Hand-over note after the visit to a cable-fitting contractor and the wholesaler who would stock the tool.

Their fitters join earth leads, battery cables and switchboard feeds on site. They need two-handed crimping pliers for bare copper lugs and sleeves on 10 to 38 mm² conductors.

**Barrels to take, outside diameter**
- JIS C 2805: 7.1, 9.0, 11.5 and 13.3 mm
- GOST 7386, thick-walled: 8, 9, 11 and 13 mm

**What they ask for**
- One tool covers every size, with nothing loose to change or lose.
- The joint passes the pull-out test of the lug's standard, whoever makes it. The tool must not open by itself before the press is complete.
- It holds the lug while the fitter frees a hand to put in the cable.
- A wrong press can be broken off.
- After a full press it opens by itself.
- The largest lug takes at most 500 N at the hands, and that force must not bend the tool.
- It fits a case tray 370 mm long and 35 mm deep, everything included.
- It weighs at most 1 kg.
- With the tool fully open, the grips span at most 450 mm, outside to outside.
- It lasts 10,000 full presses. A repair bench can replace worn joints with ordinary hand tools.

Sites are damp and dusty. All work is on dead cables, so no insulation rating is needed.

Volume is 20,000 a year. This is a middle-priced tool: it must cost well below powered equipment, but it may not feel cheap.

The maker is an ordinary hand-tool firm with machining, presswork, welding, heat treatment, grinding and surface finishing. It has outside suppliers for castings, forgings, powder-metal parts, plastics, springs and standard fasteners.

# The design

**What the largest lug asks of two hands**

1. **Press an indent, not a hexagon.** An indenter 6.2 mm wide and 4.5 mm long covers 28 mm². At about 650 MPa for confined copper that is 18 kN. A hexagon works on the barrel's full 13.3 mm width, 60 mm² at the same length, so it needs about twice the force. The 18 kN is uncertain: tight confinement in the nest could raise it to about 30 kN.

2. **Use a compound lever.** Plain pliers 370 mm long, with 48 mm of nose and the hand centred 35 mm from the end, have a 287 mm arm. Over a station 15.7 mm from the pivot, 500 N gives 9 kN, half of what is needed. Hydraulics would reach 30 kN, but a pump and seals do not suit the price or the repair bench. I choose two jaws rocking between straps, spread at their tails by a toggle in the handles.

**How far to straighten the toggle**

3. **Stop with the pivot 9.2 mm behind the tail pins.** The pivot-to-tail-pin arm is 26.8 mm and the shut tail pins stand 25.2 mm off the centre line: √(26.8² − 25.2²) = 9.2 mm.
   - Tail force: 500 N × 200 / 9.2 = 10.9 kN.
   - Crimp force: 10.9 × 43 / 15.7 = 30 kN, a ratio of 60 to 1. I estimate 25 kN after friction.
   - At 5 mm the tail force would be 20 kN, or 830 MPa of bearing pressure in two 2 mm cheeks on a 6 mm pin. At 9.2 mm it is 450 MPa.

4. **Let each jaw open 18°.** The largest station then gapes 17 mm for a 13.3 mm barrel. The handles swing 89°, and sloped heels on the jaws stop them.

**Three stations in a short nose**

5. **Cut the stations into the jaws.** Loose dies can be lost. The largest station lies nearest the jaw pins, where the ratio is highest; the other two have 34 and 24 to 1. At 24 to 1, 500 N leaves about 10 kN after friction, but the first station's 4.2 mm indenter needs 12 kN by the sum in point 1, or about 600 N at the hands. It has to be made narrower, which is not drawn yet. Nests alternate between the jaws: three mouths side by side would take 45 mm, but these stations fit in 38 mm. The first serves 7.1 to 9 mm barrels, the second 11 and 11.5, the third 13 and 13.3.

6. **Fix the depth with steel.** Flat lands at the nose meet and leave 3.5, 5.1 and 6.1 mm under the indenters. The fitter's strength does not set the indent.

7. **Keep the jaws in step.** Five links on five pins can still sway sideways. A 6 mm tooth on the upper jaw runs in a 6.2 mm slot in the lower and removes that freedom.

**Carrying 41 kN across the head**

8. **Two 5 mm straps and 9 mm pins.** Crimp and tail forces add to 41 kN, or 20 kN a strap. The net section at a strap's eye is 13 × 5 mm, so the mean stress is 310 MPa. Pin shear is 41 kN / (2 × 62.8 mm²) = 325 MPa. The straps are waisted toward the nose to leave the third station open. Jaws, straps and pins are 42CrMo4, hardened; the jaws to about 47 HRC.

9. **Channel handles in 2 mm C45.** They straddle the 8.5 mm jaw tails, so the 6 mm tail pins work in double shear. Depth tapers toward the tip, which holds bending below 300 MPa at 500 N. The upper cheeks are pressed out 2.2 mm to pass over the lower ones. They also cover the ratchet without an extra piece.

**A ratchet that lets go only at the end**

10. **A flip-over pawl on a toothed sector.** The pawl's finger is too long to stand upright in a tooth, so it can turn over only beyond the sector's ends. Eleven teeth at 6.5° give ten holding positions, from 65° to 6.5° before shut. Every listed barrel is gripped within that range.

11. **Coarse teeth.** If the hands let go with 100 N m in the tool, the finger's thrust passes 11 to 13 mm from the pivot and reaches 8 to 9 kN. On a 1.2 × 8.8 mm flank that is about 800 MPa. A 1.5 mm pitch in place of 2.4 would leave 0.55 mm of flank after rounding, and over 1,600 MPa.

12. **A longer last tooth.** It adds 2.5°, so that the lands meet before the pawl lets go. The pins' play and the tool's own spring supply this extra travel.

13. **Release and return.** The pawl's shaft ends in a stud 6 mm proud of the cover, with a thumb lever 49 mm long pressed on its two flats. Pushing the lever toward the lower handle clears the pawl. A torsion spring of 1.4 mm wire round the pivot spreads the handles.
   - The lever is there for a fitter's finger caught in the jaws. I reckon with 50 N at the hands, which leaves 10 N m in the tool and up to 0.9 kN on the pawl. That thrust resists the turn on an arm of 1.8 mm, and friction of 0.15 adds 0.15 × (7.4 + 2.9) = 1.5 mm: 0.9 kN × 3.3 mm = 3 N m.
   - The bare stud would need 1,000 N at its skin, which oily fingers cannot give. The lever needs 75 N from the free hand, 40 mm from the stud's centre, with no squeeze of the handles.
   - A hard press, with 100 N m in the tool, would need ten times that push. Squeezing unloads the pawl first. That takes up to 500 N, and the lever needs a hand of its own, so one handle stands on the floor and the fitter leans on the other.
   - The lever swings 104° with the pawl. It lies 0.7 mm higher than the pivot pin's head and reaches at most 72 mm from the pivot; the hands begin about 150 mm out.

**Making 20,000 a year**

- Jaws: drop forged, milled, reamed, hardened, ground. They part in the middle plane, with 6° draft and sloped panels.
- Straps: blanked with pilot holes, drilled and reamed, hardened.
- Handles: blanked, formed, then drilled and reamed in line, hardened.
- Thumb lever: blanked from 3 mm C45, its hole shaved to size for the press fit, hardened.
- Sector, pawl and spacer: pressed and sintered, with upright walls; the sector and pawl are hardened.
- Pins and pawl shaft: cold headed with rolled grooves, hardened; only the pins and the shaft's end under the thumb lever are ground.
- Rivets: cold headed in 23MnB4, tails spun flush.
- Springs: coiled from spring wire.
- Grips: injection moulded in TPE over a long core, one shape in two colours.
- Bought: six DIN 6799 clips and one ISO 8752 spring pin, 3 × 12.
- Finish: phosphate and oil on the steel pieces made to drawing; the spacer is only oiled and the springs stay bare.

**Assembly**

1. Rivet the sector into the lower handle, then add the spacer with its return spring.
2. Fit the pawl, shaft and clip to the upper handle. Rest the shaft's clipped end on an anvil and press the thumb lever on the stud. Hook on the pawl spring and press in its anchor pin.
3. Nest the handles, winding the return spring, then fit and clip the pivot pin.
4. Build the head: strap, jaw pins, jaws with the tooth in its slot, second strap, clips.
5. Slide the tails into the handles, then fit and clip the tail pins.
6. Check that the lands meet before the pawl lets go, then push on the grips.

**Check against the brief**

| Target | Verdict |
|---|---|
| All listed barrels | Met: three stations, 17 mm gape at the largest |
| Nothing loose | Met |
| Pull-out | To be tested for every barrel |
| No opening before the press is complete | To be tested: it depends on pin play, hole positions and wear, which have to be summed against the last tooth's 2.5° |
| Holds the lug | Met; a 13 mm barrel is barely gripped at the first click and firmly at the second |
| Press can be broken off | To be tested: the thumb lever should free a caught finger with a push of about 75 N; a hard press must first be unloaded by a squeeze, with one handle on the floor to leave a hand for the lever. Missed where a fixed cable keeps the tool off the floor: the pawl needs a release that one hand can work under full load |
| Opens by itself | Missed in one posture: held by one handle, head up, the last few degrees may need a finger |
| 500 N on the largest lug | To be tested: 25 kN is available, and the lug may need 18 to 30. Above 25, the indenter must be narrower or the handles longer. The first station takes about 600 N until its indenter is narrowed |
| No bending at 500 N | To be tested on first samples |
| 370 mm long | Met: 335 mm shut, its longest |
| 35 mm deep | Met: 27 mm from stud to pin ends |
| 1 kg | Met: about 0.8 kg, of which the handles are 0.33 and the jaws 0.26 |
| 450 mm open span | Met: about 400 mm |
| Damp and dust | To be tested; the finish needs re-oiling, and the bare springs will rust unless they are coated or made of stainless wire |
| 10,000 presses | To be tested |
| Bench repair | Met for the pin joints, which are clipped; the sector is riveted in, and re-riveting it with hand tools has to be tried, or screws fitted instead |
| Middle price | Not costed: suppliers' prices are still to be gathered, and fitters have to judge on samples whether it feels cheap |

**Trade-offs I accept, except the last**

- The strap eyes (about 1,100 MPa at the hole's edge) and the lower jaw's slot root (about 950 MPa) are estimates at 25 kN. With the jaw pins, which also bend, they are the first places to cycle. A crack would call for wider eyes, a rounder slot root or thicker pins.
- A click takes 23 mm of hand travel.
- The handles must open past the whole sector before they can close again, even for small lugs.
- There is no adjuster. Pins must be replaced before wear lets the pawl go ahead of the lands, or the tool passes a shallow press. This one I cannot accept yet: the bench needs a wear limit, or the tool an adjuster.

**What I have to change next**

These changes are not in the model that follows. They hold up the model's release.

- Fit a stronger return spring, which carries the free handle to the stop with the head up, because the brief excepts no posture. The coil already fills the width between the cheeks, so wire, coils and stress have to be worked out together, and squeezing will take slightly more force.
- Narrow the first station's indenter from 4.2 to about 3.4 mm, which 10 kN can press by the sum in point 1.
- Give the pawl a release that one hand can work under full load.
- Set a wear limit for the pins, or add an adjuster.

design.py (build123d, millimetres) builds the pieces and their assembly, and ends with product, the parts list, where each made piece names the folder of its shop programs. Its other words: bodies: what moves as one, the first standing still; joins: how the copies of a body hold; joints: a tree, each at 0 in the pose drawn; after: joints that move first; holds_by: the pair that keeps a setting, or hand, or load; stops: copies that meet at the end of a range; loops: pins that close a linkage; springs: their two ends; order: each copy with the way it comes from, and how far; show: about six seconds of the product at work; stands: false if it is held, hung or bolted down; set: formed after fitting; along: threaded on before the wire is fixed; yearly: how many are made in a year; spec: the ratings, loads, sizes and flows of such a product; tolerances: datums, sizes and fits that matter, by piece.

FILE: design.py
"""Ratcheting compound-lever indent crimper for bare lugs of 10 to 38 mm2.

Pieces are drawn in XY, with the handles toward +X, their thickness along Z and the front at +Z.
Both jaws and both handles are drawn on the +Y side; the lower ones are turned over.
Outlines are lists of corners (x, y, radius).
"""
from functools import cache
from math import acos, asin, atan2, cos, degrees, hypot, radians, sin, tan

from build123d import *


# Linkage
JAW_EYE = (0, 15)  # jaw pin, in the jaw
TAIL_EYE = (43, 25.2)  # tail pin, in the shut jaw
HANDLE_EYE = (-12, 24)  # tail pin, from the handle pivot, with the pawl in its last tooth but one
HEEL = 18  # slope of the heels, which meet and stop the opening
JAW_BORE, PIN_BORE = 9, 6
PIN_PLAY = 0.06  # of the five linkage pins in their reamed holes; the sector's last tooth allows for it
PLAY, END_PLAY, GAP = 0.1, 0.3, 0.05  # of other fits; along a pin; between pieces that lie on each other

# Jaws
JAW_T, NOSE_DEPTH, TAIL_DEPTH = 8.5, 2, 1.4  # thickness, and how deep the panels are sunk
FACE_STOCK, FORGE_DRAFT, FORGE_R, PANEL_DRAFT, PANEL_R = 1, 6, 2.5, 20, 2
CORNER_R = 2.1  # least inside radius of the milled bite
STUB, STUB_L = 3, 2.8  # half width and reach of the upper jaw's tooth, which runs in a slot of the lower and keeps the stations in line
SLOT, SLOT_L = STUB + PLAY, STUB_L + 2 * PLAY
RISE = 1.5  # under the straps the jaws part so far above the middle, which keeps the slot away from the lower pin
JAW_BACK = [(-48.3, 15, 10), (-21, 35, 16), (50.2, 33.4, 7), (50.2, 23.5, 6), (45.5, 16.4, 6), (15, 6.2, 4)]
UPPER_FORGED = [(5, -6.5, 4), (-5, -6.5, 4), (-9, -3.5, 4), (-21.5, -3.5, 4), (-27.5, 13, 3.5), (-33.5, -4.5, 4), (-48.3, -4.5, 4)]
LOWER_FORGED = [(9, -3.5, 4), (-9.5, -3.5, 4), (-16, 11, 3.5), (-22, -5.9, 4), (-48.3, -5.9, 4)]
TAIL_PANEL = [(5, 30.9, 4), (35, 30.7, 1), (33.3, 23.9, 12), (37, 17.4, 1), (13, 9.7, 1.5), (5, 24, 4)]
UPPER_PANEL = [(-44.6, -9, 0), (-44.6, 14, 6), (-18.4, 32.8, 6.5), (-8.7, -9, 0)]
LOWER_PANEL = [(-44.6, -9, 0), (-44.6, 12.7, 6), (-29.7, 24.4, 4), (-20.7, -9, 0)]

heel = lambda x, rise, radius: (x, rise + x * tan(radians(HEEL)) - JAW_EYE[1] * (1 / cos(radians(HEEL)) - 1), radius)
polar = lambda r, angle: Vector(r, 0).rotate(Axis.Z, angle)
corner = lambda r, angle, radius: (*tuple(polar(r, angle))[:2], radius)

# The three stations take the thick-walled bare barrels of GOST 7386 (10, 16, 25 and 35 mm2: 8 and 9, 11, and 13 mm across)
# and of JIS C 2805 (8, 14, 22 and 38 mm2: 7.1 and 9, 11.5, and 13.3). With the nose lands shut, the indenters stand 3.5, 5.1 and 6.1 off their nests.
UPPER_BITE = [
    (-56, 0, 0), (-45.7, 0, 0.5), (-45.2, 2.6, CORNER_R), (-41.4, 2.6, CORNER_R),  # nose land, relief
    (-40.6, -2.6, 1.8), (-36.4, -2.6, 1.8),  # first indenter
    (-32.6, 9, 6.5), (-22, 9, 6.5),  # second nest
    (-18.8, -1.5, 2.5), (-12.6, -1.5, 2.5),  # third indenter
    (-11.8, 2.7, CORNER_R), (-8, 2.7, CORNER_R), (-7.5, 0.4, 0.4),  # relief
    (-STUB, RISE + 0.5, CORNER_R), (-STUB, -STUB_L, 1.8), (STUB, -STUB_L, CORNER_R), heel(STUB, RISE, CORNER_R), heel(20, RISE, 0)]
LOWER_BITE = [
    (-56, 0, 0), (-45.2, 0, 0.5),  # nose land
    (-43.2, 6.1, 5), (-34, 6.1, 5),  # first nest
    (-32.6, 1, 0.6), (-30.4, 0.7, CORNER_R), (-29.5, -3.9, 1.8), (-25.1, -3.9, 1.8),  # step, second indenter
    (-22.3, 7.6, 7), (-9.3, 7.6, 7), (-7.6, 0, 0.5),  # third nest
    (-SLOT, 0.5 - RISE, 1.5), (-SLOT, SLOT_L, CORNER_R), (SLOT, SLOT_L, CORNER_R), (SLOT + 0.2, 1 - RISE, 1.4), heel(5.5, -RISE, 3), heel(20, -RISE, 0)]

# Straps
STRAP_T, STRAP_ROLL = 5, 0.4
STRAP_END, STRAP_END_R, STRAP_BACK_R, STRAP_WAIST_R = (0.5, 16.7), 10, 40, 35
STRAP_FACE = JAW_T / 2 + GAP + STRAP_T

# Handles, from the pivot
SHEET, BEND_R, SIDE_PLAY = 2, 1.6, 0.2
INSIDE = JAW_T / 2 + SIDE_PLAY
OUTSIDE = INSIDE + SHEET
STEP, STEP_SLOPE, STEP_R = SHEET + SIDE_PLAY, 35, 2  # the upper cheeks are pressed out to pass over the lower ones and cover the ratchet
COVER_FACE = OUTSIDE + STEP
BACK = [(-38, 31.3, 0), (75, 41.2, 600), (140, 50.3, 300), (240, 74.3, 0)]
BELLY = [(52, 16.8, 4), (150, 41.8, 200), (225, 66.5, 0)]
BARB_XS, BARB_H, BARB_L = (95, 110, 125), 0.8, 6  # teeth on the belly snap into notches in the grip's bore
belly_at = lambda x: BELLY[0][1] + (x - BELLY[0][0]) * (BELLY[1][1] - BELLY[0][1]) / (BELLY[1][0] - BELLY[0][0])
BARBS = [(x + run, belly_at(x + run) - out, 0.5) for x in BARB_XS for run, out in ((0, 0), (BARB_H, BARB_H), (BARB_L, 0))]
FORK = [(222, 80, 0), (-6.3, 80, 0), (-6.3, 31, 0), (-22.3, 29.7, 6.5)]
UPPER_CHEEK = [(-2.5, -10, 10), (26.5, -7.2, 10), (37, 7, 30)]
EAR_R = 19.4  # the lower handle's ears carry the sector under the cover, and pass the upright pawl
LOWER_CHEEK = [(2.5, -20.1, 5.5), (EAR_R, -12.6, 19), (EAR_R, 11.7, 6), (40, 13.8, 60)]
COVER = [(-31, -5, 6), (3.5, 31, 16), (36, 23.3, 80), (80, 5, 6), (80, -20, 6), (-31, -20, 6)]
UNDER = -26  # how far the forms of the channels reach below the pivot

# Release stud, which is the end of the pawl's shaft
PAWL_LINE, PAWL_REACH, STUD_OUT, STUD_PLAY = 24, 27.5, 6, 0.15
STUD_AT = polar(PAWL_REACH, PAWL_LINE)
LEVER_L, LEVER_W, LEVER_T, LEVER_FLATS = 40, 9, 3, 4  # thumb lever, pressed on the stud's end, higher than every pin head
LEVER_PRESS = 0.03  # its hole is so much smaller than the stud's end, across the round and the flats

# Pawl: it fills the room between the upper cheeks. Its square finger is too long to stand upright in a tooth,
# so it turns over only beyond the sector's ends
PAWL_T, HUB_R, FINGER_L, FINGER_W, FINGER_ROOT = 2 * OUTSIDE, 5.1, 7.4, 3.6, 0.6
PAWL_EYE, PAWL_EYE_D, LUG_W, LUG_T = 8.6, 3, 6.4, 2
FLATS, SHOULDER = 5, PAWL_T / 2 + GAP  # two flats on the shaft turn the pawl

# Sector: V-shaped teeth, as wide as the lower channel; angles are degrees about the pivot
TEETH, TOOTH_PITCH, TIP_R, ROOT_R, TIP_ROUND, ROOT_ROUND = 11, 6.5, 22, 20.7, 0.3, 0.25
DWELL = 2.5  # the last tooth is so much longer: it lets go only when the lands have met and the pins' play is taken up
SECTOR_T, LANE = 2 * (INSIDE - GAP), 1.9  # a step behind the first two teeth passes the return spring's leg
RIVET_R, RIVET_ANGLES, BAND_END = 14.5, (-8, 58), 70
RIVET_D, RIVET_HEAD = 5, 7  # countersunk at both ends, to pass under the cover
RIVET = [(0, OUTSIDE), (RIVET_HEAD / 2, OUTSIDE), (RIVET_D / 2, OUTSIDE - (RIVET_HEAD - RIVET_D) / 2)]
RIVETS = [polar(RIVET_R, angle) for angle in RIVET_ANGLES]

# The pivot, the stud and the finger's corner in the root of a tooth make a triangle.
opposite = lambda side, a, b: degrees(acos((a ** 2 + b ** 2 - side ** 2) / (2 * a * b)))
FINGER = hypot(FINGER_L, FINGER_W / 2) + GAP / 2
PAWL_TILT = opposite(ROOT_R, PAWL_REACH, FINGER) + degrees(atan2(FINGER_W / 2, FINGER_L))
LAST_TOOTH = PAWL_LINE + opposite(FINGER, PAWL_REACH, ROOT_R) - 1.5 * TOOTH_PITCH
PAWL_CLEAR = 15  # the stud turns the finger so far out of the teeth

# Return spring: a torsion coil round the spacer, with a long foot in the back of each handle
WIRE, COIL_R, COIL_PITCH, COILS = 1.4, 8, 1.43, 5
LEG_ANGLE, FOOT, FOOT_ANGLE, FOOT_R, PRELOAD = 75, 45, 10, 3, 170
SPACER_D, SPACER_L = 14, JAW_T
BACK_ANGLE = degrees(atan2(BACK[1][1] - BACK[0][1], BACK[1][0] - BACK[0][0]))
KNEE, WRAP = LEG_ANGLE - FOOT_ANGLE, 360 * COILS + 180 - 2 * LEG_ANGLE
COIL_H = COIL_PITCH * WRAP / 360
NESTED = ((BEND_R - WIRE / 2) ** 2 - (COIL_H / 2 + BEND_R - INSIDE) ** 2) ** 0.5  # the foot's tip lies in the bend of the channel
FOOT_REACH = Vector(*BACK[0][:2]).dot(polar(1, 90 + BACK_ANGLE)) - SHEET - BEND_R + NESTED
LEG = (FOOT_REACH - (polar(COIL_R - FOOT_R, 90 + LEG_ANGLE) + polar(FOOT_R, 90 + FOOT_ANGLE) + polar(FOOT, FOOT_ANGLE))
       .dot(polar(1, 90 + BACK_ANGLE))) / sin(radians(LEG_ANGLE - BACK_ANGLE))

# Pawl spring: one hook through the pawl's eye, one round a spring pin; it pulls the finger toward the pivot
PULL_WIRE, PULL_D, PULL_COILS, PULL_FREE = 0.4, 5, 14.25, 14.5
ANCHOR_AT, ANCHOR_D, ANCHOR_L, ANCHOR_WALL = polar(56, PAWL_LINE), 3, 12, 0.6  # ISO 8752
PAWL_AT = Pos(STUD_AT) * Rot(0, 0, PAWL_LINE - PAWL_TILT)
PULL_EYE = (PAWL_AT * Pos(PAWL_EYE, 0)).position
PULL_WAY = (ANCHOR_AT - PULL_EYE).normalized()
PULL_TO = ANCHOR_AT + PULL_WAY * (ANCHOR_D + PULL_WIRE) / 2
PULL_L = (PULL_TO - PULL_EYE).length

# Pins: heads (across, high)
JAW_HEAD, PIN_HEAD, HEAD_CHAMFER, PIN_CHAMFER = (10, 2), (7, 2.3), 0.5, 0.4
JAW_CLIP, PIN_CLIP, SHAFT_CLIP, PIN_END = (8, 16, 1), (5, 11, 0.7), (4, 9, 0.7), 1.8  # DIN 6799: groove, outside, thickness
JAW_PIN = (JAW_BORE, JAW_HEAD, STRAP_FACE, JAW_CLIP)
TAIL_PIN = (PIN_BORE, PIN_HEAD, OUTSIDE, PIN_CLIP)
PIVOT_PIN = (PIN_BORE, PIN_HEAD, COVER_FACE, PIN_CLIP)
STUD_R, STUD_TOP = (PIN_BORE - STUD_PLAY) / 2, COVER_FACE + STUD_OUT
STUD = [(0, STUD_TOP), (STUD_R - PIN_CHAMFER, STUD_TOP), (STUD_R, STUD_TOP - PIN_CHAMFER), (STUD_R, -COVER_FACE - END_PLAY)]

# Grips: rows of x, inner face and crown
GRIP_ROWS = [(10, 3.5, 38.5), (30, 8.5, 41.5), (50, 13.5, 43.5), (70, 18.5, 45), (90, 23.5, 47), (110, 28.5, 49), (130, 33.5, 52),
             (150, 39, 56), (170, 45.5, 61), (190, 52.5, 66.5), (210, 59, 71.5), (230, 64, 76)]
GRIP_HALF, GRIP_CROWN_R, GRIP_EDGE_R, GRIP_END_R, GRIP_DRAFT = 9, 8.5, 2.5, 1.8, 0.3
GRIP_ENDS = [(16, 50, 0), (19.3, 29.8, 2.2), (38, 26, 70), (66, 8, 0), (230, 58, 0), (223.5, 84, 0)]
GRIP_PANEL, GRIP_PANEL_DEPTH = [(40, 47, 0), (62, 26, 14), (150, 45, 250), (220, 68.5, 3), (218, 85, 0), (40, 85, 0)], 0.3
GRIP_TIGHT, GRIP_PULL = 0.3, 14  # it is stretched so much a side, and slides on at this angle


def outline(corners):
    """A face from corners (x, y, radius)."""
    clockwise = sum(a[0] * b[1] - a[1] * b[0] for a, b in zip(corners, corners[1:] + corners[:1])) < 0
    with BuildSketch() as sketch:
        Polygon(*[c[:2] for c in (corners[::-1] if clockwise else corners)], align=None)
        for x, y, radius in corners:
            if radius:
                fillet(sketch.vertices().sort_by_distance((x, y, 0))[0], radius)
    return sketch.sketch


@cache
def jaw_forging(upper):
    """The jaw as it leaves the dies: parted in the middle, with sunk panels and stock on faces and bite."""
    with BuildPart() as forging:
        with BuildSketch():
            add(outline(JAW_BACK + (UPPER_FORGED if upper else LOWER_FORGED)))
        extrude(amount=JAW_T / 2 + FACE_STOCK, taper=FORGE_DRAFT)
        fillet(forging.edges().group_by(Axis.Z)[-1], FORGE_R)
        with BuildSketch(Plane.XY.offset(JAW_T / 2 - TAIL_DEPTH)):
            add(outline(TAIL_PANEL))
        extrude(amount=JAW_T / 2, taper=-PANEL_DRAFT, mode=Mode.SUBTRACT)
        with BuildPart(mode=Mode.SUBTRACT) as nose_panel:
            with BuildSketch(Plane.XY.offset(JAW_T / 2 - NOSE_DEPTH)):
                add(outline(UPPER_PANEL if upper else LOWER_PANEL))
            extrude(amount=JAW_T / 2, taper=-PANEL_DRAFT)
            fillet(nose_panel.edges().group_by(Axis.Z)[0], PANEL_R)
        mirror(about=Plane.XY)
    return forging.part


@cache
def jaw_side(upper):
    """All that lies on the jaw's side of its milled bite."""
    bite = UPPER_BITE if upper else LOWER_BITE
    return outline(bite + [(60, bite[-1][1], 0), (60, 40, 0), (bite[0][0], 40, 0)])


def jaw(upper):
    with BuildPart() as part:
        add(jaw_forging(upper))
        extrude(jaw_side(upper), JAW_T / 2, both=True, mode=Mode.INTERSECT)
        with Locations(JAW_EYE):
            Hole(JAW_BORE / 2)
        with Locations(TAIL_EYE):
            Hole(PIN_BORE / 2)
    return part.part


def make_upper_jaw():
    return jaw(True)


def make_lower_jaw():
    return jaw(False)


def make_strap():
    x, y = STRAP_END
    back = x - ((STRAP_BACK_R - STRAP_END_R) ** 2 - y ** 2) ** 0.5
    waist = x - ((STRAP_WAIST_R + STRAP_END_R) ** 2 - y ** 2) ** 0.5
    with BuildPart() as strap:
        with BuildSketch():
            with BuildLine():
                outer = CenterArc((back, 0), STRAP_BACK_R, 0, degrees(atan2(y, x - back)))
                inner = CenterArc((waist, 0), STRAP_WAIST_R, 0, degrees(atan2(y, x - waist)))
                TangentArc(outer @ 1, inner @ 1, tangent=outer % 1)
                mirror(about=Plane.XZ)
            make_face()
        extrude(amount=STRAP_T)
        fillet(strap.edges().group_by(Axis.Z)[-1], STRAP_ROLL)
        with GridLocations(0, 2 * JAW_EYE[1], 1, 2):
            Hole(JAW_BORE / 2)
    return strap.part


@cache
def channel(depth, cover=False):
    """The form that a handle's sheet encloses, so deep under its outside; cover: with the stepped cheeks."""
    half = OUTSIDE - depth
    with BuildPart() as form:
        with BuildSketch():
            add(outline(BACK + [(BACK[-1][0], UNDER, 0), (BACK[0][0], UNDER, 0)]))
            if depth:
                offset(amount=-depth)
        extrude(amount=half)
        rim = form.edges().group_by(Axis.Z)[-1]
        fillet(rim.filter_by_position(Axis.Y, BACK[0][1] - SHEET, BACK[-1][1]), BEND_R + SHEET - depth)
        if cover:
            with BuildSketch(Plane.XY.offset(half)):
                add(outline(COVER))
                if depth:
                    offset(amount=-depth * tan(radians(STEP_SLOPE / 2)))
            extrude(amount=STEP, taper=90 - STEP_SLOPE)
            cheek = form.faces().filter_by(Plane.XY).sort_by(Axis.Z)[1]
            fillet(cheek.inner_wires()[0].edges(), STEP_R + depth)
            fillet(form.edges().group_by(Axis.Z)[-1], STEP_R + SHEET - depth)
        mirror(about=Plane.XY)
    return form.part


def cheek(upper):
    """The corners of a handle's edge, from the pivot's ear along the belly."""
    return (UPPER_CHEEK if upper else LOWER_CHEEK) + BELLY[:1] + BARBS + BELLY[1:]


def handle(upper):
    with BuildPart() as part:
        add(channel(0, upper))
        add(channel(SHEET, upper), mode=Mode.SUBTRACT)
        extrude(outline(cheek(upper) + FORK), STUD_TOP, both=True, mode=Mode.INTERSECT)
        with Locations((0, 0), HANDLE_EYE):
            Hole(PIN_BORE / 2)
        if upper:
            with Locations(STUD_AT):
                Hole(PIN_BORE / 2)
            with Locations(ANCHOR_AT):
                Hole(ANCHOR_D / 2)
        else:
            with Locations(*[Pos(at.X, -at.Y) * Rot(turn, 0, 0) * Pos(0, 0, OUTSIDE) for at in RIVETS for turn in (0, 180)]):
                CounterSinkHole((RIVET_D + PLAY) / 2, RIVET_HEAD / 2, OUTSIDE, counter_sink_angle=90)
    return part.part


def make_upper_handle():
    return handle(True)


def make_lower_handle():
    return handle(False)


def make_sector():
    tips = [LAST_TOOTH + k * TOOTH_PITCH for k in range(TEETH)]
    teeth = [corner(r, tip + turn, radius) for tip in tips for r, turn, radius in ((TIP_R, 0, TIP_ROUND), (ROOT_R, TOOTH_PITCH / 2, ROOT_ROUND))]
    end = tips[0] - DWELL
    with BuildPart() as sector:
        with BuildSketch() as plan:
            SlotArc(Edge.make_three_point_arc(*RIVETS, polar(RIVET_R, BAND_END)), 2 * (EAR_R - RIVET_R))
            add(outline([corner(RIVET_R, end, 0), corner(TIP_R, end, TIP_ROUND), *teeth[:-1], corner(RIVET_R, tips[-1], 0), corner(RIVET_R, RIVET_ANGLES[1], 0)]))
            fillet(plan.vertices().sort_by_distance(polar(EAR_R, end))[0], FINGER_ROOT)
            with Locations(*RIVETS):
                Circle((RIVET_D + PLAY) / 2, mode=Mode.SUBTRACT)
        extrude(amount=SECTOR_T)
        with BuildSketch():
            with Locations(Rot(0, 0, 90 + LEG_ANGLE + SHUT - DWELL) * Pos(COIL_R - WIRE, 0)):
                Rectangle(TIP_R, 2 * TIP_R, align=(Align.MIN, Align.CENTER))
        extrude(amount=LANE, mode=Mode.SUBTRACT)
    return sector.part


def make_rivet():
    with BuildPart() as rivet:
        with BuildSketch(Plane.XZ):
            Polygon(*RIVET, *[(r, -z) for r, z in RIVET[::-1]], align=None)
        revolve()
    return rivet.part


def make_pawl():
    with BuildPart() as pawl:
        with BuildSketch() as plan:
            Circle(HUB_R)
            Rectangle(FINGER_L, FINGER_W, align=(Align.MAX, Align.CENTER))
            fillet(plan.vertices().group_by(Axis.X)[1], FINGER_ROOT)
            fillet(plan.vertices().group_by(Axis.X)[0], TIP_ROUND)
        extrude(amount=PAWL_T / 2, both=True)
        with BuildSketch():
            SlotCenterPoint((PAWL_EYE / 2, 0), (PAWL_EYE, 0), LUG_W)
            with Locations((PAWL_EYE, 0)):
                Circle(PAWL_EYE_D / 2, mode=Mode.SUBTRACT)
        extrude(amount=LUG_T / 2, both=True)
        with BuildSketch():
            Circle(PIN_BORE / 2)
            Rectangle(2 * HUB_R, FLATS + PLAY, mode=Mode.INTERSECT)
        extrude(amount=PAWL_T, both=True, mode=Mode.SUBTRACT)
    return pawl.part


def clipped_end(radius, face, clip):
    """The corners (r, z) of a pin's end, with the clip's groove behind a stack whose faces lie at plus and minus face."""
    top = -face - END_PLAY
    bottom = top - clip[2] - GAP
    end = bottom - PIN_END
    return [(radius, top), (clip[0] / 2, top), (clip[0] / 2, bottom), (radius, bottom),
            (radius, end + PIN_CHAMFER), (radius - PIN_CHAMFER, end), (0, end)]


def pin_head(radius, face, head):
    rim, top = head[0] / 2, face + head[1]
    return [(0, top), (rim - HEAD_CHAMFER, top), (rim, top - HEAD_CHAMFER), (rim, face), (radius, face)]


def pin(bore, head, face, clip):
    """A headed pin, about the middle of the stack that it goes through."""
    radius = (bore - PIN_PLAY) / 2
    with BuildPart() as part:
        with BuildSketch(Plane.XZ):
            Polygon(*pin_head(radius, face, head), *clipped_end(radius, face, clip), align=None)
        revolve()
    return part.part


def make_jaw_pin():
    return pin(*JAW_PIN)


def make_tail_pin():
    return pin(*TAIL_PIN)


def make_pivot_pin():
    return pin(*PIVOT_PIN)


def make_pawl_shaft():
    with BuildPart() as shaft:
        with BuildSketch(Plane.XZ):
            Polygon(*STUD, *clipped_end(FLATS / 2, COVER_FACE, SHAFT_CLIP)[1:], align=None)
        revolve()
        with BuildSketch(Plane.XY.offset(SHOULDER)):
            Circle(PIN_BORE)
            Rectangle(PIN_BORE, FLATS, mode=Mode.SUBTRACT)
        extrude(amount=STUD[-1][1] - SHOULDER, mode=Mode.SUBTRACT)
        with BuildSketch(Plane.XY.offset(STUD_TOP - LEVER_T)):
            Circle(PIN_BORE)
            Rectangle(PIN_BORE, LEVER_FLATS, mode=Mode.SUBTRACT)
        extrude(amount=LEVER_T, mode=Mode.SUBTRACT)
    return shaft.part

def make_thumb_lever():
    with BuildPart() as lever:
        with BuildSketch():
            SlotCenterPoint((LEVER_L / 2, 0), (LEVER_L, 0), LEVER_W)
        extrude(amount=LEVER_T)
        fillet(lever.edges().group_by(Axis.Z)[-1], STRAP_ROLL)
        with BuildSketch():
            Circle(STUD_R - LEVER_PRESS / 2)
            Rectangle(2 * STUD_R, LEVER_FLATS - LEVER_PRESS, mode=Mode.INTERSECT)
        extrude(amount=LEVER_T, mode=Mode.SUBTRACT)
    return lever.part


def ring(outside, bore, length):
    with BuildPart() as part:
        with BuildSketch():
            Circle(outside / 2)
            Circle(bore / 2, mode=Mode.SUBTRACT)
        extrude(amount=length)
    return part.part


def make_spacer():
    return ring(SPACER_D, PIN_BORE + 2 * PLAY, SPACER_L)


def make_pawl_spring():
    return ring(PULL_D, PULL_D - 2 * PULL_WIRE, PULL_L)


def spring_leg():
    """The centre line of the return spring's upper leg, from the coil to its tip."""
    with BuildLine() as leg:
        straight = PolarLine(polar(COIL_R, 90 + LEG_ANGLE), LEG, LEG_ANGLE)
        knee = JernArc(straight @ 1, straight % 1, FOOT_R, -KNEE)
        PolarLine(knee @ 1, FOOT, FOOT_ANGLE)
    return Pos(0, 0, -COIL_H / 2) * Wire(leg.edges())


def make_return_spring():
    coil = Pos(0, 0, -COIL_H / 2) * Rot(0, 0, 90 + LEG_ANGLE) * Helix(COIL_PITCH, COIL_H, COIL_R)
    path = Wire([*spring_leg().edges(), *coil.edges(), *(Rot(180, 0, 0) * spring_leg()).edges()])
    with BuildPart() as spring:
        with BuildSketch(path ^ 0):
            Circle(WIRE / 2)
        sweep(path=path)
    return spring.part


def grip_body(depth):
    """The grip's flowing form, so deep under its skin: a round back, and an inner face that is all but flat."""
    half = GRIP_HALF - depth
    with BuildPart() as body:
        for x, inner, crown in GRIP_ROWS:
            side = [(inner + depth, half, GRIP_EDGE_R - depth), (crown - depth, half, GRIP_CROWN_R - depth)]
            with BuildSketch(Plane.YZ.offset(x)):
                add(outline([(inner + depth - GRIP_DRAFT, 0, 100), *side, *[(y, -z, r) for y, z, r in side[::-1]]]))
        loft()
    return body.part

@cache
def grip_bore():
    """The room for the handle, run on forward out of the mouth."""
    front = BACK[0][0]
    side = [(front, belly_at(front), 0), *BARBS, *BELLY[1:], FORK[0], (front, FORK[0][1], 0)]
    with BuildPart() as bore:
        add(channel(GRIP_TIGHT))
        extrude(outline(side), GRIP_HALF, both=True, mode=Mode.INTERSECT)
    return bore.part


def make_grip():
    with BuildPart() as grip:
        add(grip_body(0))
        extrude(outline(GRIP_ENDS), 2 * GRIP_HALF, both=True, mode=Mode.INTERSECT)
        ends = grip.faces().filter_by(GeomType.BSPLINE, reverse=True).edges()
        skin = grip.faces().filter_by(GeomType.BSPLINE).edges()
        fillet([e for e in ends if e in skin], GRIP_END_R)
        panel = extrude(outline(GRIP_PANEL), 2 * GRIP_HALF, both=True, mode=Mode.PRIVATE)
        add(panel - grip_body(GRIP_PANEL_DEPTH), mode=Mode.SUBTRACT)  # the panel's fine stipple is etched into the mould
        add(grip_bore(), mode=Mode.SUBTRACT)
    return grip.part


def make_clip(groove, outside, thickness):
    with BuildPart() as clip:
        with BuildSketch():
            Circle(outside / 2)
            Circle(groove / 2, mode=Mode.SUBTRACT)
            Rectangle(outside, 0.85 * groove, align=(Align.MIN, Align.CENTER), mode=Mode.SUBTRACT)
        extrude(amount=thickness)
    return clip.part


def make_anchor_pin():
    return ring(ANCHOR_D, ANCHOR_D - 2 * ANCHOR_WALL, ANCHOR_L)


TAIL_ARM = Vector(TAIL_EYE) - Vector(JAW_EYE)
AJAR = degrees(atan2(TAIL_ARM.Y, TAIL_ARM.X) - asin((HANDLE_EYE[1] - JAW_EYE[1]) / TAIL_ARM.length))
jaw_at = lambda angle: Pos(*JAW_EYE) * Rot(0, 0, -angle) * Pos(0, -JAW_EYE[1])
tail_at = lambda angle: (jaw_at(angle) * Pos(*TAIL_EYE)).position
toggle = lambda angle: 2 * degrees(acos(tail_at(angle).Y / hypot(*HANDLE_EYE)))
SHUT, OPEN = (round(toggle(angle) - toggle(AJAR), 1) for angle in (0, HEEL))

HEAD, OVER = Pos(0, 0, 74.7) * Rot(90, 0, 0), Rot(180, 0, 0)
UPPER = HEAD * Pos(tail_at(AJAR).X - HANDLE_EYE[0], 0)
LOWER, LEG_TIP = UPPER * OVER, spring_leg() @ 1
FRONT, ACROSS = [0, -1, 0], [0, 1, 0]
behind = lambda face, clip: Pos(0, 0, -face - END_PLAY - clip[2])
world = lambda place, *point: list((place * Pos(*point)).position)
way = lambda place, angle: list((place * Pos(polar(1, angle))).position - place.position)

if __name__ == "__main__":
    strap, jaw_pin, tail_pin, grip, rivet = make_strap(), make_jaw_pin(), make_tail_pin(), make_grip(), make_rivet()
    jaw_clip, pin_clip = make_clip(*JAW_CLIP), make_clip(*PIN_CLIP)
    jaw_eyes = [HEAD * Pos(0, side * JAW_EYE[1]) for side in (1, -1)]
    tail_eyes = [UPPER * Pos(HANDLE_EYE[0], side * HANDLE_EYE[1]) for side in (1, -1)]
    assembly = Compound(children=[
        *[side * Pos(0, 0, STRAP_FACE - STRAP_T) * strap for side in (HEAD, HEAD * OVER)],  # Strap
        HEAD * jaw_at(AJAR) * make_upper_jaw(),  # Upper jaw-1
        HEAD * OVER * jaw_at(AJAR) * make_lower_jaw(),  # Lower jaw-1
        *[eye * jaw_pin for eye in jaw_eyes],  # Jaw pin
        *[eye * behind(STRAP_FACE, JAW_CLIP) * jaw_clip for eye in jaw_eyes],  # Jaw clip
        UPPER * make_upper_handle(),  # Upper handle-1
        LOWER * make_lower_handle(),  # Lower handle-1
        *[eye * tail_pin for eye in tail_eyes],  # Tail pin
        UPPER * make_pivot_pin(),  # Pivot pin-1
        *[eye * behind(OUTSIDE, PIN_CLIP) * pin_clip for eye in tail_eyes],  # Pin clip
        UPPER * behind(COVER_FACE, PIN_CLIP) * pin_clip,  # Pin clip-3
        UPPER * Pos(0, 0, -SECTOR_T / 2) * make_sector(),  # Sector-1
        *[UPPER * Pos(at) * rivet for at in RIVETS],  # Rivet
        UPPER * Pos(0, 0, -SPACER_L / 2) * make_spacer(),  # Spacer-1
        UPPER * make_return_spring(),  # Return spring-1
        UPPER * PAWL_AT * make_pawl(),  # Pawl-1
        UPPER * PAWL_AT * make_pawl_shaft(),  # Pawl shaft-1
        UPPER * PAWL_AT * Pos(0, 0, STUD_TOP - LEVER_T) * make_thumb_lever(),  # Thumb lever-1
        UPPER * PAWL_AT * behind(COVER_FACE, SHAFT_CLIP) * make_clip(*SHAFT_CLIP),  # Shaft clip-1
        UPPER * Plane(PULL_EYE, x_dir=(-PULL_WAY.Y, PULL_WAY.X, 0), z_dir=PULL_WAY).location * Rot(0, 0, 45) * make_pawl_spring(),  # Pawl spring-1
        UPPER * Pos(ANCHOR_AT) * Pos(0, 0, -ANCHOR_L / 2) * make_anchor_pin(),  # Anchor pin-1
        UPPER * grip,  # Yellow grip-1
        LOWER * grip,  # Grey grip-1
    ])

made = lambda folder, material, finish="dark grey phosphated steel": {"folder": folder, "material": material, "finish": finish}
centres = lambda face, bore, other, *more: {"datums": [face, bore], "features": [{"at": other, "position": PIN_PLAY}, *more]}
product = {
    "name": "Ratcheting compound-lever crimping pliers, 10 to 38 mm2",
    "yearly": 20000,
    "pieces": {
        "Upper jaw": made("upper_jaw", "alloy steel 42CrMo4"),
        "Lower jaw": made("lower_jaw", "alloy steel 42CrMo4"),
        "Strap": made("strap", "alloy steel 42CrMo4"),
        "Upper handle": made("upper_handle", "steel C45"),
        "Lower handle": made("lower_handle", "steel C45"),
        "Jaw pin": made("jaw_pin", "alloy steel 42CrMo4"),
        "Tail pin": made("tail_pin", "alloy steel 42CrMo4"),
        "Pivot pin": made("pivot_pin", "alloy steel 42CrMo4"),
        "Sector": made("sector", "sintered steel"),
        "Rivet": {**made("rivet", "bolt steel 23MnB4"), "set": True},
        "Pawl": made("pawl", "sintered steel"),
        "Pawl shaft": made("pawl_shaft", "alloy steel 42CrMo4"),
        "Thumb lever": made("thumb_lever", "steel C45"),
        "Spacer": made("spacer", "sintered steel", "oiled steel"),
        "Return spring": made("return_spring", "spring steel", "steel"),
        "Pawl spring": made("pawl_spring", "spring steel", "steel"),
        "Yellow grip": made("grip", "TPE", "#f0c40f plastic"),
        "Grey grip": made("grip", "TPE", "#545a60 plastic"),
        "Anchor pin": {"bought": f"spring pin ISO 8752 {ANCHOR_D}x{ANCHOR_L}", "material": "spring steel", "finish": "blackened steel"},
        "Jaw clip": {"bought": f"DIN6799 {JAW_CLIP[0]}"},
        "Pin clip": {"bought": f"DIN6799 {PIN_CLIP[0]}"},
        "Shaft clip": {"bought": f"DIN6799 {SHAFT_CLIP[0]}"},
    },
    "bodies": {  # pins, clips and spacer are free to turn, and each spring spans two bodies
        "straps": ["Strap-1", "Strap-2", "Jaw pin-1", "Jaw pin-2", "Jaw clip-1", "Jaw clip-2"],
        "upper jaw": ["Upper jaw-1"],
        "lower jaw": ["Lower jaw-1"],
        "upper handle": ["Upper handle-1", "Yellow grip-1", "Tail pin-1", "Pin clip-1", "Pivot pin-1", "Pin clip-3", "Anchor pin-1",
                         "Return spring-1", "Pawl spring-1"],
        "lower handle": ["Lower handle-1", "Grey grip-1", "Tail pin-2", "Pin clip-2", "Sector-1", "Rivet-1", "Rivet-2", "Spacer-1"],
        "pawl": ["Pawl-1", "Pawl shaft-1", "Thumb lever-1", "Shaft clip-1"],
    },
    # the grips are also stretched over the handles, and hold by friction as well as by the barbs
    "joins": [["Yellow grip-1", "Upper handle-1", "snap"], ["Grey grip-1", "Lower handle-1", "snap"],
              ["Rivet-1", "Lower handle-1", "stake"], ["Rivet-2", "Lower handle-1", "stake"], ["Anchor pin-1", "Upper handle-1", "press"],
              ["Thumb lever-1", "Pawl shaft-1", "press"]],
    "joints": [
        {"name": "upper bite", "type": "hinge", "on": "straps", "moves": "upper jaw", "at": world(HEAD, *JAW_EYE), "axis": ACROSS},
        {"name": "lower bite", "type": "hinge", "on": "straps", "moves": "lower jaw", "at": world(HEAD * OVER, *JAW_EYE), "axis": ACROSS},
        {"name": "tail", "type": "hinge", "on": "upper jaw", "moves": "upper handle", "at": world(UPPER, *HANDLE_EYE), "axis": ACROSS},
        {"name": "handles", "type": "hinge", "on": "upper handle", "moves": "lower handle", "at": world(UPPER, 0, 0), "axis": ACROSS,
         "range": [SHUT, OPEN], "after": {"pawl": PAWL_CLEAR}, "holds_by": ["Pawl-1", "Sector-1"]},
        {"name": "pawl", "type": "hinge", "on": "upper handle", "moves": "pawl", "at": world(UPPER * PAWL_AT, 0, 0), "axis": ACROSS,
         "range": [-2 * PAWL_TILT - PAWL_CLEAR, PAWL_CLEAR], "after": {"handles": OPEN}},  # clear of the teeth on either side of upright
    ],
    "loops": [
        {"between": ["lower handle", "lower jaw"], "at": world(LOWER, *HANDLE_EYE), "axis": ACROSS},
        {"between": ["lower jaw", "upper jaw"], "type": "slot", "at": world(HEAD * jaw_at(AJAR), 0, CORNER_R - STUB_L), "axis": ACROSS,
         "along": way(HEAD * OVER * jaw_at(AJAR), 90)},  # the pin is a stub tooth with rounded corners
    ],
    "stops": [{"joint": "handles", "at": at, "between": ["Upper jaw-1", "Lower jaw-1"]} for at in (SHUT, OPEN)],
    "springs": [
        {"copy": "Return spring-1", "from": ["upper handle", world(UPPER, *LEG_TIP)], "to": ["lower handle", world(LOWER, *LEG_TIP)]},
        {"copy": "Pawl spring-1", "from": ["pawl", world(UPPER, *PULL_EYE)], "to": ["upper handle", world(UPPER, *PULL_TO)]},
    ],
    "order": [
        {"put": ["Lower handle-1"]},
        {"put": ["Sector-1"], "from": [0, 0, 1], "travel": 50},
        {"put": ["Rivet-1", "Rivet-2"], "from": FRONT, "travel": 20},
        {"group": "coil", "steps": [{"put": ["Spacer-1"]}, {"put": ["Return spring-1"], "from": FRONT, "travel": 15}]},
        {"put": ["@coil"], "from": way(LOWER, 180 + BACK_ANGLE), "travel": 70},
        {"group": "upper", "steps": [
            {"put": ["Upper handle-1"]},
            {"put": ["Pawl-1"], "from": [0, 0, -1], "travel": 30},
            {"put": ["Pawl shaft-1"], "from": FRONT, "travel": 30},
            {"put": ["Shaft clip-1"], "from": way(UPPER * PAWL_AT, 180), "travel": 10},
            {"put": ["Thumb lever-1"], "from": FRONT, "travel": 15},
            {"put": ["Pawl spring-1"], "from": way(UPPER, PAWL_LINE - 90), "travel": 30},
            {"put": ["Anchor pin-1"], "from": FRONT, "travel": 20}]},
        {"put": ["@upper"], "from": way(UPPER, 35), "travel": 90},  # it winds the return spring up as it comes
        {"put": ["Pivot pin-1"], "from": FRONT, "travel": 30},
        {"put": ["Pin clip-3"], "from": [-1, 0, 0], "travel": 12},
        {"group": "head", "steps": [
            {"put": ["Strap-1"]},
            {"put": ["Jaw pin-1", "Jaw pin-2"], "from": FRONT, "travel": 25},
            {"put": ["Lower jaw-1"], "from": ACROSS, "travel": 25},
            {"put": ["Upper jaw-1"], "from": ACROSS, "travel": 25},
            {"put": ["Strap-2"], "from": ACROSS, "travel": 15},
            {"put": ["Jaw clip-1", "Jaw clip-2"], "from": [-1, 0, 0], "travel": 15}]},
        {"put": ["@head"], "from": [-1, 0, 0], "travel": 30},
        {"put": ["Tail pin-1", "Tail pin-2"], "from": FRONT, "travel": 25},
        {"put": ["Pin clip-1", "Pin clip-2"], "from": [-1, 0, 0], "travel": 12},
        {"put": ["Yellow grip-1"], "from": way(UPPER, GRIP_PULL), "travel": 220},
        {"put": ["Grey grip-1"], "from": way(LOWER, GRIP_PULL), "travel": 220},
    ],
    "show": [
        {"move": {"pawl": PAWL_CLEAR}, "seconds": 0.4},
        {"move": {"handles": OPEN}, "seconds": 1.3},
        {"move": {"pawl": -PAWL_TILT}, "seconds": 0.3},
        {"move": {"pawl": PAWL_CLEAR}, "seconds": 0.3},
        {"move": {"handles": SHUT}, "seconds": 3},
    ],
    "stands": False,
    "tolerances": {  # the pin centres and the nose lands set the crimp's height and the place where the pawl lets go
        "Strap": centres([STRAP_END_R, 0, 0], [*JAW_EYE, STRAP_T / 2], [0, -JAW_EYE[1], STRAP_T / 2]),
        **{name: centres([0, 2 * JAW_EYE[1], -JAW_T / 2], [*JAW_EYE, 0], [*TAIL_EYE, 0], {"at": [-47, 0, 0], "place": 0.05})
           for name in ("Upper jaw", "Lower jaw")},
        **{name: centres([PIN_BORE, 0, face], [0, 0, face - SHEET / 2], [*HANDLE_EYE, OUTSIDE - SHEET / 2],
                         *[{"at": [x, y, face - SHEET * 3 / 4], "position": PLAY} for x, y in ratchet])
           for name, face, ratchet in (("Upper handle", COVER_FACE, [(STUD_AT.X, STUD_AT.Y)]), ("Lower handle", OUTSIDE, [(at.X, -at.Y) for at in RIVETS]))},
    },
    "spec": {"size": [330, None, None], "grams": 820, "loads": [{"joint": "handles", "newtons": 500}]},
}
